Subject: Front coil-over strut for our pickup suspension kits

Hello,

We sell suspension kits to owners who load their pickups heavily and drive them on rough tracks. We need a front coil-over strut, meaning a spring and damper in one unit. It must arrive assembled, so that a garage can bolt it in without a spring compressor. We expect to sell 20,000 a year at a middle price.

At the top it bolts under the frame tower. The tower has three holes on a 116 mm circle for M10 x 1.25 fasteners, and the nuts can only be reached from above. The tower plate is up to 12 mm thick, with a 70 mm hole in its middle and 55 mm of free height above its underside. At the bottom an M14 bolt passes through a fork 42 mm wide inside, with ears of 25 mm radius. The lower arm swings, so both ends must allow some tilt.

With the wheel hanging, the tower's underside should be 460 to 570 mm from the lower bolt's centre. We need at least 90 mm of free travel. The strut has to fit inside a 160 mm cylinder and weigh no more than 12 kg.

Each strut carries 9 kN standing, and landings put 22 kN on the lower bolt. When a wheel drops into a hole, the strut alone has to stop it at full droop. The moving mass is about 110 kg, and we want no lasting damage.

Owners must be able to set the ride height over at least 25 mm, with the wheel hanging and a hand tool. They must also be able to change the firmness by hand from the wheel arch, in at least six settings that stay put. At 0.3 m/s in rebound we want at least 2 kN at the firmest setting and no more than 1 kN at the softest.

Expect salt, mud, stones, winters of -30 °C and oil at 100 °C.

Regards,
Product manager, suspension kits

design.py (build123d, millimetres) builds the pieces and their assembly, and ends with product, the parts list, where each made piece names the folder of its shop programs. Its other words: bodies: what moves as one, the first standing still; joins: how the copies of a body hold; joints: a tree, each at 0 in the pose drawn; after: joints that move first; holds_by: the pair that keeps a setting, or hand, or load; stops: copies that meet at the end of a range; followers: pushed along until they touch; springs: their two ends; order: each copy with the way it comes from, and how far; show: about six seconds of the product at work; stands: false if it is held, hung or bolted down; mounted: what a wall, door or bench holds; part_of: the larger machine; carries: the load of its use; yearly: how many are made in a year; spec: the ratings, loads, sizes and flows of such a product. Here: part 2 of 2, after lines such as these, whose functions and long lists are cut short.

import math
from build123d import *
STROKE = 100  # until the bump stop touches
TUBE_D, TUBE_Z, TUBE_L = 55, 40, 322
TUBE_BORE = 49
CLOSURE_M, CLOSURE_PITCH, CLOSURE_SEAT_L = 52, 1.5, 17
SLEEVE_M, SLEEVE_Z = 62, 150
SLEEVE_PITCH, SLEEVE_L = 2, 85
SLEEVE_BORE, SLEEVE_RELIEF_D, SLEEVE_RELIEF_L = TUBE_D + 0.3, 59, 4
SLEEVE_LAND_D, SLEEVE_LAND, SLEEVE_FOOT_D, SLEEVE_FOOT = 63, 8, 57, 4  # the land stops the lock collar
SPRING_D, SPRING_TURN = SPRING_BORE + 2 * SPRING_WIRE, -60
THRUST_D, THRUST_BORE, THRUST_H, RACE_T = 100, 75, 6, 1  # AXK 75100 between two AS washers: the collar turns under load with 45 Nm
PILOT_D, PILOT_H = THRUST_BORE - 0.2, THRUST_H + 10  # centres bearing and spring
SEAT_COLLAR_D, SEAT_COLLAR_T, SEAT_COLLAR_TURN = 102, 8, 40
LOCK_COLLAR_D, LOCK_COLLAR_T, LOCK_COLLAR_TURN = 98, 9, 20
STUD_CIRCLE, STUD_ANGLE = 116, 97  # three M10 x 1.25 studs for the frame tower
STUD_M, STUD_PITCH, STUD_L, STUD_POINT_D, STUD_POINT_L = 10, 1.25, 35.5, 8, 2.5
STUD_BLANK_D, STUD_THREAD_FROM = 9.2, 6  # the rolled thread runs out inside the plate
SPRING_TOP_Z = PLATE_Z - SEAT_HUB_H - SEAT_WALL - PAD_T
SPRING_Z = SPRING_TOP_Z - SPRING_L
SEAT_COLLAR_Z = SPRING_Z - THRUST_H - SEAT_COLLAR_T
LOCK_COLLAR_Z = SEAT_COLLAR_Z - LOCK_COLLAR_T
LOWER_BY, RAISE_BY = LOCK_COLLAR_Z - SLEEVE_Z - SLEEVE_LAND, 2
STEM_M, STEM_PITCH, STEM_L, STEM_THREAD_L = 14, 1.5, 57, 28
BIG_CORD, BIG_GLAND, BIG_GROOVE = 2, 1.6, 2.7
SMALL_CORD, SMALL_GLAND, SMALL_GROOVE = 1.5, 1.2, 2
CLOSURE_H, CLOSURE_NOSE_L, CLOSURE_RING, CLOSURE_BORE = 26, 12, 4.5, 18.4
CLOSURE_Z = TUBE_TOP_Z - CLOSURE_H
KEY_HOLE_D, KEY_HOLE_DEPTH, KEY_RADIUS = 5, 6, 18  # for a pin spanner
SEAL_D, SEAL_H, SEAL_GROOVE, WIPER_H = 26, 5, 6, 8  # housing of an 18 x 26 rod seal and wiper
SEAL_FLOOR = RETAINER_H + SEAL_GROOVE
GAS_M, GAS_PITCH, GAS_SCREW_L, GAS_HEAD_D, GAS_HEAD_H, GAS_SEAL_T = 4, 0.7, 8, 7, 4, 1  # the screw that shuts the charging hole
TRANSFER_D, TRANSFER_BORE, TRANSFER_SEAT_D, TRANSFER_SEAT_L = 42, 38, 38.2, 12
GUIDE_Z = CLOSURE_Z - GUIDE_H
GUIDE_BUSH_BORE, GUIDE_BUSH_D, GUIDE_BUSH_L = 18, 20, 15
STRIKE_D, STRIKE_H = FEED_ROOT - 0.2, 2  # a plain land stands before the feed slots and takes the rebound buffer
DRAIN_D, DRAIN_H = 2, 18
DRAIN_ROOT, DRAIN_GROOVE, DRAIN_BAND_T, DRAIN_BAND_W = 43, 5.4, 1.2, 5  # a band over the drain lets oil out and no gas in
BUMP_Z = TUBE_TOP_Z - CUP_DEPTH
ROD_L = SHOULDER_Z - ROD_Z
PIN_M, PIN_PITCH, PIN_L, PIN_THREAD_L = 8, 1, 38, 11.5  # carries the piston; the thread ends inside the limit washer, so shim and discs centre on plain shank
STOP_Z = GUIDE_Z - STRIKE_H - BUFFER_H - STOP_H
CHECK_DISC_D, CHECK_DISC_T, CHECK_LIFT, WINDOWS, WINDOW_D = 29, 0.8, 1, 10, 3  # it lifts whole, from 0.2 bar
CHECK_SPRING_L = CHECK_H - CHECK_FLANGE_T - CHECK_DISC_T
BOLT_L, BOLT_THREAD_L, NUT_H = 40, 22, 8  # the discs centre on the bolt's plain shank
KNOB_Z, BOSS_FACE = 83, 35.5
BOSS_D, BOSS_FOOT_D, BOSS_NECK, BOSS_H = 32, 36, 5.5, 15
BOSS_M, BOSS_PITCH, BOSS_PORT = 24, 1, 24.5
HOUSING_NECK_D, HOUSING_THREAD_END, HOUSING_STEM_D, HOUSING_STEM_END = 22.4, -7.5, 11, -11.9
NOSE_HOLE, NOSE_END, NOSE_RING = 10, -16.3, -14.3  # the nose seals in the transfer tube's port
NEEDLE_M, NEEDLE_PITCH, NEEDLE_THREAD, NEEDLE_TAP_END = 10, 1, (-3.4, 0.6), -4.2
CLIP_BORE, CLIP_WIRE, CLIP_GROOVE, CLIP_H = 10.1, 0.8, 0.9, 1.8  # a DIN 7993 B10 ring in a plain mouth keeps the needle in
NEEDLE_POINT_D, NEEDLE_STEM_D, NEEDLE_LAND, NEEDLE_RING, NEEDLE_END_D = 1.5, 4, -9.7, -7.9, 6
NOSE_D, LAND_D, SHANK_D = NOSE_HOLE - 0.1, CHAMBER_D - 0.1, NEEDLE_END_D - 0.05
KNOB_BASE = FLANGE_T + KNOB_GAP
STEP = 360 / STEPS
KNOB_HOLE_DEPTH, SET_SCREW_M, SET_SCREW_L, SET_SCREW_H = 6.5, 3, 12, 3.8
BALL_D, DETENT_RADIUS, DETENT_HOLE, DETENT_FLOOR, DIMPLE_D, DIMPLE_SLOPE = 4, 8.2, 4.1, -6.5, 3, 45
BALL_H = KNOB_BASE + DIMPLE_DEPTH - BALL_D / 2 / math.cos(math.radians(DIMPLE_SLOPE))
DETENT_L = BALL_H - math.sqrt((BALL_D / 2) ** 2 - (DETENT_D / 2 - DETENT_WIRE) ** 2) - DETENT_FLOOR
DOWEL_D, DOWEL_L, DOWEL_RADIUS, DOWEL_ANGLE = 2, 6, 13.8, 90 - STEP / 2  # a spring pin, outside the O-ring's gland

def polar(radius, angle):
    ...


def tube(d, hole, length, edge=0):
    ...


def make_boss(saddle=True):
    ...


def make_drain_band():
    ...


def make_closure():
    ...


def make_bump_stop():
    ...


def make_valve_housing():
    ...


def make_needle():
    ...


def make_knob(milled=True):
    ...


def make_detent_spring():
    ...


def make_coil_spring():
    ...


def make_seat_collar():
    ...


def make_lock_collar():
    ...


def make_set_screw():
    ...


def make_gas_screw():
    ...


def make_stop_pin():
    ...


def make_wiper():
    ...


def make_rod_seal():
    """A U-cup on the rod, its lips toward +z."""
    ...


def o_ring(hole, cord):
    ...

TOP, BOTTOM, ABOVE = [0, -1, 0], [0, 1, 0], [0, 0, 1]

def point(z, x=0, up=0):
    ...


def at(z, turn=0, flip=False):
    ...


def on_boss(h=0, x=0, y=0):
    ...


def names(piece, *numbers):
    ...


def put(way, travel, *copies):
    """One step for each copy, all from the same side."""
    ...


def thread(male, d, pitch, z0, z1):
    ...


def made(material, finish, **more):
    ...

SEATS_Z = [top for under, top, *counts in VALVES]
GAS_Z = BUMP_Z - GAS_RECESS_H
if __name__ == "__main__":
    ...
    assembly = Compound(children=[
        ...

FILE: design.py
        at(GUIDE_Z - STRIKE_H) * tube(GUIDE_BUSH_D, GUIDE_BUSH_BORE, GUIDE_BUSH_L, 0.2),  # Guide bush-1
        at(GUIDE_Z + DRAIN_H - DRAIN_BAND_W / 2) * make_drain_band(),  # Drain band-1
        at(CLOSURE_Z + CLOSURE_RING) * o_ring(46, BIG_CORD),  # Guide ring-1
        at(CLOSURE_Z + SEAL_FLOOR, flip=True) * make_rod_seal(),  # Rod seal-1

        at(CLOSURE_Z) * make_closure(),  # Closure-1
        at(GAS_Z) * Pos(0, KEY_RADIUS) * tube(GAS_HEAD_D, GAS_M + 0.5, GAS_SEAL_T),  # Gas seal-1
        at(GAS_Z + GAS_SEAL_T) * Pos(0, KEY_RADIUS) * make_gas_screw(),  # Gas screw-1
        at(BUMP_Z - SEAL_H) * make_wiper(),  # Wiper-1
        at(BUMP_Z) * make_bump_stop(),  # Bump stop-1
        on_boss() * make_boss(),  # Boss-1
        on_boss() * make_valve_housing(),  # Valve housing-1
        on_boss(-SMALL_GROOVE / 2) * o_ring(22, SMALL_CORD),  # Housing ring-1
        on_boss(NOSE_RING) * o_ring(7.5, SMALL_CORD),  # Nose ring-1
        on_boss(0, *polar(DOWEL_RADIUS, DOWEL_ANGLE)) * make_stop_pin(),  # Stop pin-1
        on_boss(DETENT_FLOOR, 0, -DETENT_RADIUS) * make_detent_spring(),  # Detent spring-1
        on_boss(BALL_H, 0, -DETENT_RADIUS) * Sphere(BALL_D / 2),  # Detent ball-1
        on_boss() * make_needle(),  # Needle-1
        on_boss(NEEDLE_RING) * o_ring(4.5, SMALL_CORD),  # Needle ring-1
        on_boss(CLIP_H) * Torus(NEEDLE_M / 2, CLIP_WIRE / 2, major_angle=325),  # Needle clip-1
        on_boss(KNOB_BASE) * make_knob(),  # Knob-1
        on_boss(KNOB_BASE + SET_SCREW_H, 0, SHANK_D / 2 + SET_SCREW_L) * Rot(-90, 0, 0) * make_set_screw(),  # Set screw-1
        at(LOCK_COLLAR_Z, LOCK_COLLAR_TURN) * make_lock_collar(),  # Lock collar-1
        at(SEAT_COLLAR_Z, SEAT_COLLAR_TURN) * make_seat_collar(),  # Seat collar-1
        at(SPRING_Z - THRUST_H) * tube(THRUST_D, THRUST_BORE, THRUST_H - RACE_T),  # Thrust bearing-1
        at(SPRING_Z - RACE_T) * tube(THRUST_D, THRUST_BORE, RACE_T),  # Thrust race-1
        at(SPRING_Z, SPRING_TURN) * make_coil_spring(),  # Coil spring-1
    ])

GREY, BLACK, ANODISED = "#a5a39e paint", "#2a2a2a paint", "black anodised"

# The fine threads of closure, valve housing, needle and collars are shorter than their diameter; none sees over 40 MPa in shear
MADE = {
    "Top plate": made("structural steel S355", BLACK),
    "Stud": made("bolt steel 23MnB4", "zinc steel", threads=[thread(True, STUD_M, STUD_PITCH, STUD_THREAD_FROM, STUD_L - STUD_POINT_L)]),
    "Upper seat": made("aluminium A380", BLACK),
    "Spring pad": made("rubber NR", "black rubber"),
    "Cushion": made("rubber NR", "black rubber"),
    "Dished washer": made("steel C45", "zinc steel"),
    "Spacer": made("structural steel S355", "zinc steel"),
    "Rod": made("alloy steel 42CrMo4", "chrome", threads=[thread(True, PIN_M, PIN_PITCH, -PIN_L, PIN_THREAD_L - PIN_L),
                                                          thread(True, STEM_M, STEM_PITCH, ROD_L + STEM_L - STEM_THREAD_L, ROD_L + STEM_L)]),
    "Rebound collar": made("alloy steel 42CrMo4", "steel", set=True),
    "Rebound buffer": made("TPE", "#d8c070 plastic"),  # oil-proof polyester elastomer TPC-ET, 72 Shore D: 550 MPa cold, 200 at 100 C
    # The three sintered pieces lie wholly inside the seals; the resin that closes their pores is no step
    "Piston": made("sintered steel", "steel"),
    "Piston band": made("PTFE", "#4a4038 plastic", flexible=True),  # filled with 40 % bronze
    "Check disc": made("spring steel", "steel"),
    "Check guide": made("free-cutting steel 11SMnPb30", "steel"),
    "Check spring": made("spring steel", "steel"),
    "Bleed disc": made("spring steel", "steel", flexible=True),
    "Valve disc": made("spring steel", "steel", flexible=True),
    "Backing disc": made("spring steel", "steel", flexible=True),
    "Shim": made("spring steel", "steel"),
    "Limit washer": made("steel C45", "steel"),  # hardened, and ground flat within 0.01 on both faces: the shim alone sets the discs' lift
    "Base valve": made("sintered steel", "steel"),
    "Outer tube": made("structural steel S355", GREY, threads=[thread(False, CLOSURE_M, CLOSURE_PITCH, TUBE_L - CLOSURE_SEAT_L, TUBE_L)]),
    "Base cap": made("structural steel S355", GREY),
    "Eye ring": made("structural steel S355", GREY),
    "Eye shell": made("structural steel S355", "zinc steel", set=True),
    "Eye bush": made("rubber NR", "black rubber"),  # 70 Shore A: 0.4 under 9 kN
    "Eye sleeve": made("structural steel S355", "blackened steel"),
    "Thread sleeve": made("structural steel S355", GREY, threads=[thread(True, SLEEVE_M, SLEEVE_PITCH, SLEEVE_LAND + SLEEVE_RELIEF_L, SLEEVE_L)]),
    "Inner tube": made("structural steel S355", "steel"),
    "Transfer tube": made("alloy steel 42CrMo4", "steel"),  # tempered, as sold: 200 bar give 450 MPa at the edge of the port
    "Rod guide": made("sintered steel", "steel"),
    "Drain band": made("rubber NBR", "black rubber"),
    "Closure": made("free-cutting steel 11SMnPb30", "zinc steel", threads=[thread(True, CLOSURE_M, CLOSURE_PITCH, CLOSURE_NOSE_L, CLOSURE_H)]),
    "Bump stop": made("rubber", "black rubber"),  # solid polyurethane rubber of 90 Shore A
    "Boss": made("mild steel S235", GREY, threads=[thread(False, BOSS_M, BOSS_PITCH, -BOSS_H, -SMALL_GROOVE)]),
    "Valve housing": made("brass C360", "nickel", threads=[thread(True, BOSS_M, BOSS_PITCH, HOUSING_THREAD_END, -SMALL_GROOVE),
                                                           thread(False, NEEDLE_M, NEEDLE_PITCH, NEEDLE_TAP_END, CLIP_H - CLIP_GROOVE / 2)]),
    "Detent spring": made("stainless spring steel 301", "stainless steel"),
    "Needle": made("stainless steel 303", "stainless steel", threads=[thread(True, NEEDLE_M, NEEDLE_PITCH, *NEEDLE_THREAD)]),
    "Knob": made("aluminium 6061-T6", ANODISED),
    "Lock collar": made("aluminium 6061-T6", ANODISED, threads=[thread(False, SLEEVE_M, SLEEVE_PITCH, 0, LOCK_COLLAR_T)]),
    "Seat collar": made("aluminium 6061-T6", ANODISED, threads=[thread(False, SLEEVE_M, SLEEVE_PITCH, 0, SEAT_COLLAR_T + PILOT_H)]),
    "Coil spring": made("spring steel", BLACK),
}
BOUGHT = {
    # The nuts' locking serrations are drawn smooth
    "Stud nut": {"bought": "serrated flange nut M10x1.25, 14 across flats, class 10, zinc plated, sizes of JIS B 1190",
                 "material": "steel", "finish": "zinc steel", "grams": 10, "threads": [thread(False, STUD_M, STUD_PITCH, 0, 9)]},
    "Centre nut": {"bought": "nylon-insert flange lock nut M14x1.5, class 10, zinc plated, DIN 6926", "material": "steel", "finish": "zinc steel",
                   "grams": 35, "threads": [thread(False, STEM_M, STEM_PITCH, 0, 17)]},
    **{name: {"bought": f"all-metal lock nut {size}, class 10", "material": "steel", "finish": "steel", "grams": 5.5,
              "threads": [thread(False, PIN_M, pitch, 0, NUT_H)]} for name, size, pitch in (
        ("Piston nut", "M8x1, ISO 10513", PIN_PITCH), ("Valve nut", "M8, ISO 7042", 1.25))},
    "Valve bolt": {"bought": f"hexagon bolt with plain shank M8x{BOLT_L}, ISO 4014, class 10.9", "material": "steel", "finish": "steel", "grams": 20,
                   "threads": [thread(True, PIN_M, 1.25, BOLT_THREAD_L - BOLT_L, -BOLT_L)]},
    "Gas screw": {"bought": f"ISO4762 M{GAS_M}x{GAS_SCREW_L}"},
    "Gas seal": {"bought": "bonded seal M4, 4.5 x 7 x 1, nitrile, 400 bar", "material": "zinc steel", "finish": "zinc steel", "grams": 0.15},
    **{name: {"bought": "needle thrust bearing AXK 75100 with two AS 75100 washers, 75 x 100 x 6, plated and greased", "material": "bearing steel 100Cr6",
              "finish": "blackened steel", "grams": grams} for name, grams in (("Thrust bearing", 85), ("Thrust race", 26))},
    "Limit ring": {"bought": "round wire snap ring DIN 7993 A60, for a shaft 60, wire 3.2, zinc flake coated", "material": "spring steel", "finish": "zinc steel", "grams": 11.4},
    "Snap ring": {"bought": "round wire snap ring DIN 7993 A18, on a shaft 18, wire 1.6", "material": "spring steel", "finish": "steel, oiled", "grams": 0.83},
    "Needle clip": {"bought": "round wire snap ring DIN 7993 B10, in a bore 10, wire 0.8", "material": "stainless spring steel 301",
                    "finish": "stainless steel", "grams": 0.11},
    "Guide bush": {"bought": "wrapped composite bush 18 x 20 x 15", "material": "mild steel strip with sintered bronze and PTFE lining",
                   "finish": "tin-plated steel", "grams": 6.7},
    "Rod seal": {"bought": "rod lip seal 18 x 26 x 5, nitrile u-cup, 100 bar", "material": "rubber NBR", "finish": "black rubber", "grams": 1.5},
    "Wiper": {"bought": "press-in rod wiper 18 x 26 x 5/8, nitrile", "material": "rubber NBR", "finish": "black rubber", "grams": 1.5},
    **{name: {"bought": f"ORING {size}", "material": "rubber NBR"} for name, size in (
        ("Tube ring", "34x2"), ("Guide ring", "46x2"), ("Housing ring", "22x1.5"), ("Nose ring", "7.5x1.5"), ("Needle ring", "4.5x1.5"))},
    "Stop pin": {"bought": f"slotted spring pin ISO 8752 {DOWEL_D} x {DOWEL_L}, heavy duty, stainless", "material": "stainless spring steel 301",
                 "finish": "stainless steel", "grams": 0.09, "flexible": True},
    "Detent ball": {"bought": f"BALL {BALL_D}", "material": "stainless steel 420", "finish": "stainless steel"},
    "Set screw": {"bought": f"ISO4026 M{SET_SCREW_M}x{SET_SCREW_L}", "material": "stainless steel 304", "finish": "stainless steel"},
}
PISTON_DISCS = ["Bleed disc-1", *names("Valve disc", *range(1, 9)), *names("Backing disc", 1, 2, 3), "Shim-1", "Limit washer-1"]
FOOT_DISCS = ["Limit washer-2", "Shim-2", *names("Backing disc", 5, 4), *names("Valve disc", *range(14, 8, -1))]
CHECKS = [(1, "piston check", "top mount", "Piston-1", SEATS_Z[0]), (2, "intake check", "damper", "Base valve-1", SEATS_Z[1])]
KNOB_AXIS, DETENT_AT = point(KNOB_Z, 0, BOSS_FACE), point(KNOB_Z + DETENT_RADIUS, 0, BOSS_FACE + DETENT_FLOOR)
LOWERED, RAISED = -360 * LOWER_BY / SLEEVE_PITCH, 360 * RAISE_BY / SLEEVE_PITCH

product = {
    "name": "Coil-over strut with top mount",
    "yearly": 20000,
    "pieces": {**{name: {"folder": name.lower().replace(" ", "_"), **entry} for name, entry in MADE.items()}, **BOUGHT},
    # The cushions and the eye bush flex as the arm swings and the valve discs as oil passes, but none is a joint; the coil spring
    # is listed with the damper, though only its lower end moves with it; oil and gas are no pieces
    "bodies": {
        "top mount": ["Top plate-1", "Rod-1"],
        "damper": [*FOOT_DISCS, "Check guide-2", "Check spring-2", *names("Tube ring", 1, 2), *[f"{name}-1" for name in (
            "Outer tube", "Base cap", "Eye ring", "Eye shell", "Eye bush", "Eye sleeve", "Thread sleeve", "Limit ring", "Base valve", "Valve bolt",
            "Valve nut", "Inner tube", "Transfer tube", "Rod guide", "Guide bush", "Drain band", "Guide ring", "Rod seal", "Closure",
            "Gas seal", "Gas screw", "Wiper", "Bump stop", "Boss", "Valve housing", "Housing ring", "Nose ring", "Stop pin", "Needle clip",
            "Detent spring", "Coil spring")]],
        "seat collar": ["Seat collar-1", "Thrust bearing-1"],
        "race": ["Thrust race-1"],
        "lock collar": ["Lock collar-1"],
        "knob": ["Knob-1", "Needle-1", "Needle ring-1", "Set screw-1"],
        "ball": ["Detent ball-1"],
        **{name: [f"Check disc-{n}"] for n, name, *_ in CHECKS},
    },
    # Closure, valve housing and set screw are locked with anaerobic compound, which is not listed
    "joins": [
        # Welded all round in a jig: the cap in a vee, the eye in its saddle, the sleeve also sealed at its top; beads are not drawn
        *[[name, "Outer tube-1", "weld"] for name in ("Base cap-1", "Boss-1", "Thread sleeve-1")],
        ["Eye ring-1", "Base cap-1", "weld"],
        ["Eye bush-1", "Eye sleeve-1", "overmould"], ["Eye bush-1", "Eye shell-1", "overmould"], ["Eye shell-1", "Eye ring-1", "press"],
        *[[name, "Top plate-1", "press"] for name in names("Stud", 1, 2, 3)],
        ["Guide bush-1", "Rod guide-1", "press"], ["Drain band-1", "Rod guide-1", "press"],
        ["Wiper-1", "Closure-1", "press"], ["Bump stop-1", "Closure-1", "press"], ["Limit ring-1", "Thread sleeve-1", "snap"],
        ["Snap ring-1", "Rod-1", "snap"], ["Rebound collar-1", "Snap ring-1", "stake"],
        ["Rebound buffer-1", "Rod-1", "press"], ["Piston band-1", "Piston-1", "snap"],
        ["Stop pin-1", "Valve housing-1", "press"], ["Needle clip-1", "Valve housing-1", "snap"],
    ],
    "joints": [
        {"name": "stroke", "type": "slide", "on": "top mount", "moves": "damper", "at": point(GUIDE_Z), "axis": TOP, "range": [0, STROKE],
         "holds_by": "load"},  # a hard landing crushes the bump stop up to 12 further
        {"name": "lock", "type": "screw", "on": "damper", "moves": "lock collar", "at": point(SPRING_Z), "axis": TOP, "pitch": SLEEVE_PITCH,
         "range": [LOWERED, RAISED], "after": {"height": RAISED}, "holds_by": ["Lock collar-1", "Seat collar-1"]},
        {"name": "height", "type": "screw", "on": "damper", "moves": "seat collar", "at": point(SPRING_Z), "axis": TOP, "pitch": SLEEVE_PITCH,
         "range": [LOWERED, RAISED], "after": {"lock": LOWERED}, "holds_by": ["Lock collar-1", "Seat collar-1"]},
        {"name": "thrust", "type": "hinge", "on": "seat collar", "moves": "race", "at": point(SPRING_Z), "axis": TOP},
        *[{"name": name, "type": "slide", "on": body, "moves": name, "at": point(z), "axis": TOP, "range": [0, CHECK_LIFT], "holds_by": "load"}
          for n, name, body, seat, z in CHECKS],
        {"name": "damping", "type": "screw", "on": "damper", "moves": "knob", "at": KNOB_AXIS, "axis": ABOVE, "pitch": NEEDLE_PITCH,
         "range": [0, 360 - STEP], "holds_by": ["Detent ball-1", "Knob-1"]},
        {"name": "detent", "type": "slide", "on": "damper", "moves": "ball", "at": DETENT_AT, "axis": ABOVE, "range": [-0.7, 0.9]},
    ],
    "stops": [
        {"joint": "stroke", "at": 0, "between": ["Rebound buffer-1", "Rod guide-1"]},
        {"joint": "stroke", "at": STROKE, "between": ["Bump stop-1", "Dished washer-1"]},
        {"joint": "lock", "at": LOWERED, "between": ["Lock collar-1", "Thread sleeve-1"]},
        {"joint": "lock", "at": RAISED, "between": ["Lock collar-1", "Seat collar-1"]},
        {"joint": "height", "at": LOWERED, "between": ["Seat collar-1", "Lock collar-1"]},
        {"joint": "height", "at": RAISED, "between": ["Seat collar-1", "Limit ring-1"]},
        *[{"joint": name, "at": lift, "between": [f"Check disc-{n}", stop]}
          for n, name, body, seat, z in CHECKS for lift, stop in ((0, seat), (CHECK_LIFT, f"Check guide-{n}"))],
        {"joint": "damping", "at": 0, "between": ["Needle-1", "Valve housing-1"]},
        {"joint": "damping", "at": 360 - STEP, "between": ["Knob-1", "Stop pin-1"]},
    ],
    "followers": [{"joint": "detent", "between": ["Detent ball-1", "Knob-1"], "toward": 1}],
    "springs": [
        {"copy": "Coil spring-1", "from": ["race", point(SPRING_Z)], "to": ["top mount", point(SPRING_TOP_Z)]},
        *[{"copy": f"Check spring-{n}", "from": [name, point(z + CHECK_DISC_T)], "to": [body, point(z + CHECK_DISC_T + CHECK_SPRING_L)]}
          for n, name, body, seat, z in CHECKS],
        {"copy": "Detent spring-1", "from": ["damper", DETENT_AT], "to": ["ball", [*DETENT_AT[:2], DETENT_AT[2] + DETENT_L]]},
    ],
    "order": [
        {"put": ["Outer tube-1"]}, *put(BOTTOM, 30, "Base cap-1", "Eye ring-1"), *put(TOP, 220, "Thread sleeve-1"), *put(ABOVE, 30, "Boss-1"),
        {"group": "foot", "steps": [{"put": ["Base valve-1"]}, *put(TOP, 20, "Tube ring-1")]},
        {"group": "cylinder", "steps": [{"put": ["Valve bolt-1"]},
                                        *put(TOP, 50, *FOOT_DISCS, "@foot", "Check disc-2", "Check spring-2", "Check guide-2", "Valve nut-1", "Inner tube-1"),
                                        *put(TOP, 280, "Transfer tube-1")]},
        *put(TOP, 345, "@cylinder"),  # a taper mandrel through the boss lines up the port, and stays until the closure is tight
        {"group": "piston", "steps": [{"put": ["Piston-1"]}, *put(TOP, 15, "Piston band-1")]},
        {"group": "rod", "steps": [{"put": ["Rod-1"]}, *put(BOTTOM, 100, "Snap ring-1"), *put(TOP, 300, "Rebound collar-1", "Rebound buffer-1"),
                                   *put(BOTTOM, 45, "Check guide-1", "Check spring-1", "Check disc-1", "@piston", *PISTON_DISCS, "Piston nut-1")]},
        *put(TOP, 165, "@rod"),
        {"group": "guide", "steps": [{"put": ["Rod guide-1"]}, *put(BOTTOM, 25, "Guide bush-1", "Drain band-1", "Tube ring-2")]},
        {"group": "closure", "steps": [{"put": ["Closure-1"]}, *put(BOTTOM, 10, "Rod seal-1", "Guide ring-1"), *put(TOP, 15, "Wiper-1")]},
        *put(TOP, 265, "@guide", "@closure"),  # seal and wiper pass the stem's thread on a sleeve
        {"group": "needle", "steps": [{"put": ["Needle-1"]}, *put([0, 0, -1], 10, "Needle ring-1")]},
        {"group": "adjuster", "steps": [{"put": ["Valve housing-1"]}, *put([0, 0, -1], 20, "Housing ring-1", "Nose ring-1"),
                                        *put(ABOVE, 20, "@needle", "Needle clip-1")]},
        *put(ABOVE, 25, "@adjuster", "Stop pin-1"),  # 215 cm3 of oil are first drawn in through the boss, under vacuum
        *put(TOP, 20, "Gas seal-1", "Gas screw-1"),  # run home under a charging head that seals on rod and cup and holds 8 bar of nitrogen
        *put(TOP, 260, "Bump stop-1"),
        {"group": "bush", "steps": [{"put": ["Eye sleeve-1"]}, *put([1, 0, 0], 45, "Eye bush-1", "Eye shell-1")]},  # moulded in and swaged, not slid on
        *put([1, 0, 0], 45, "@bush"),
        *put(ABOVE, 15, "Detent spring-1", "Detent ball-1", "Knob-1"), *put(BOTTOM, 16, "Set screw-1"),
        *put(TOP, 380, "Lock collar-1", "Seat collar-1", "Limit ring-1"), {"put": ["Thrust bearing-1", "Thrust race-1"], "from": TOP, "travel": 380},
        *put(TOP, 380, "Coil spring-1"),  # a press holds the spring short until the centre nut is on
        *put(TOP, 95, "Dished washer-1", "Spacer-1", "Cushion-1", "Spring pad-1", "Upper seat-1"),
        {"group": "mount", "steps": [{"put": ["Top plate-1"]}, {"put": names("Stud", 1, 2, 3), "from": BOTTOM, "travel": 40}]},
        *put(TOP, 95, "@mount", "Cushion-2", "Dished washer-2", "Centre nut-1"),
        {"put": names("Stud nut", 1, 2, 3), "from": TOP, "travel": 35},
    ],
    "show": [
        {"move": {"stroke": STROKE}, "seconds": 1}, {"move": {"stroke": 0}, "seconds": 1},
        {"move": {"damping": 360 - STEP}, "seconds": 1},
        {"move": {"lock": -1080}, "seconds": 0.8}, {"move": {"height": -1080}, "seconds": 0.8},
        {"move": {"stroke": 0.7 * STROKE}, "seconds": 0.7}, {"move": {"stroke": 0}, "seconds": 0.7},
    ],
    "stands": False,
    "mounted": ["Top plate-1"],  # the frame tower goes under the stud nuts, and the eye is bolted to the moving lower arm
    "part_of": "front suspension of a pickup",
    "carries": [{"on": ["Eye sleeve-1"], "newtons": 9000, "way": TOP}],
    "spec": {
        "loads": [{"in": "Inner tube-1", "bar": 200}, {"in": "Transfer tube-1", "bar": 200},  # a wheel that drops from full bump
                  {"in": "Outer tube-1", "bar": 35},  # hot gas at full bump
                  {"on": "Eye sleeve-1", "newtons": 25000, "way": TOP}],  # spring and bump stop together
        "mates": [["Stud-1", "M10x1.25"], ["Top plate-1", f"PCD {STUD_CIRCLE}"]],
        # The knob opens and shuts only the bypass; the disc valves open by pressure at any setting
        "flows": [{"of": "oil", "bar": 200, "in": point(STOP_Z - 2, 12), "out": point(KNOB_Z + 40, (TUBE_BORE + TRANSFER_D) / 4),
                   "open": {"damping": 360 - STEP}, "shut": {"damping": 0}, "bore": 0.5}],
    },
}
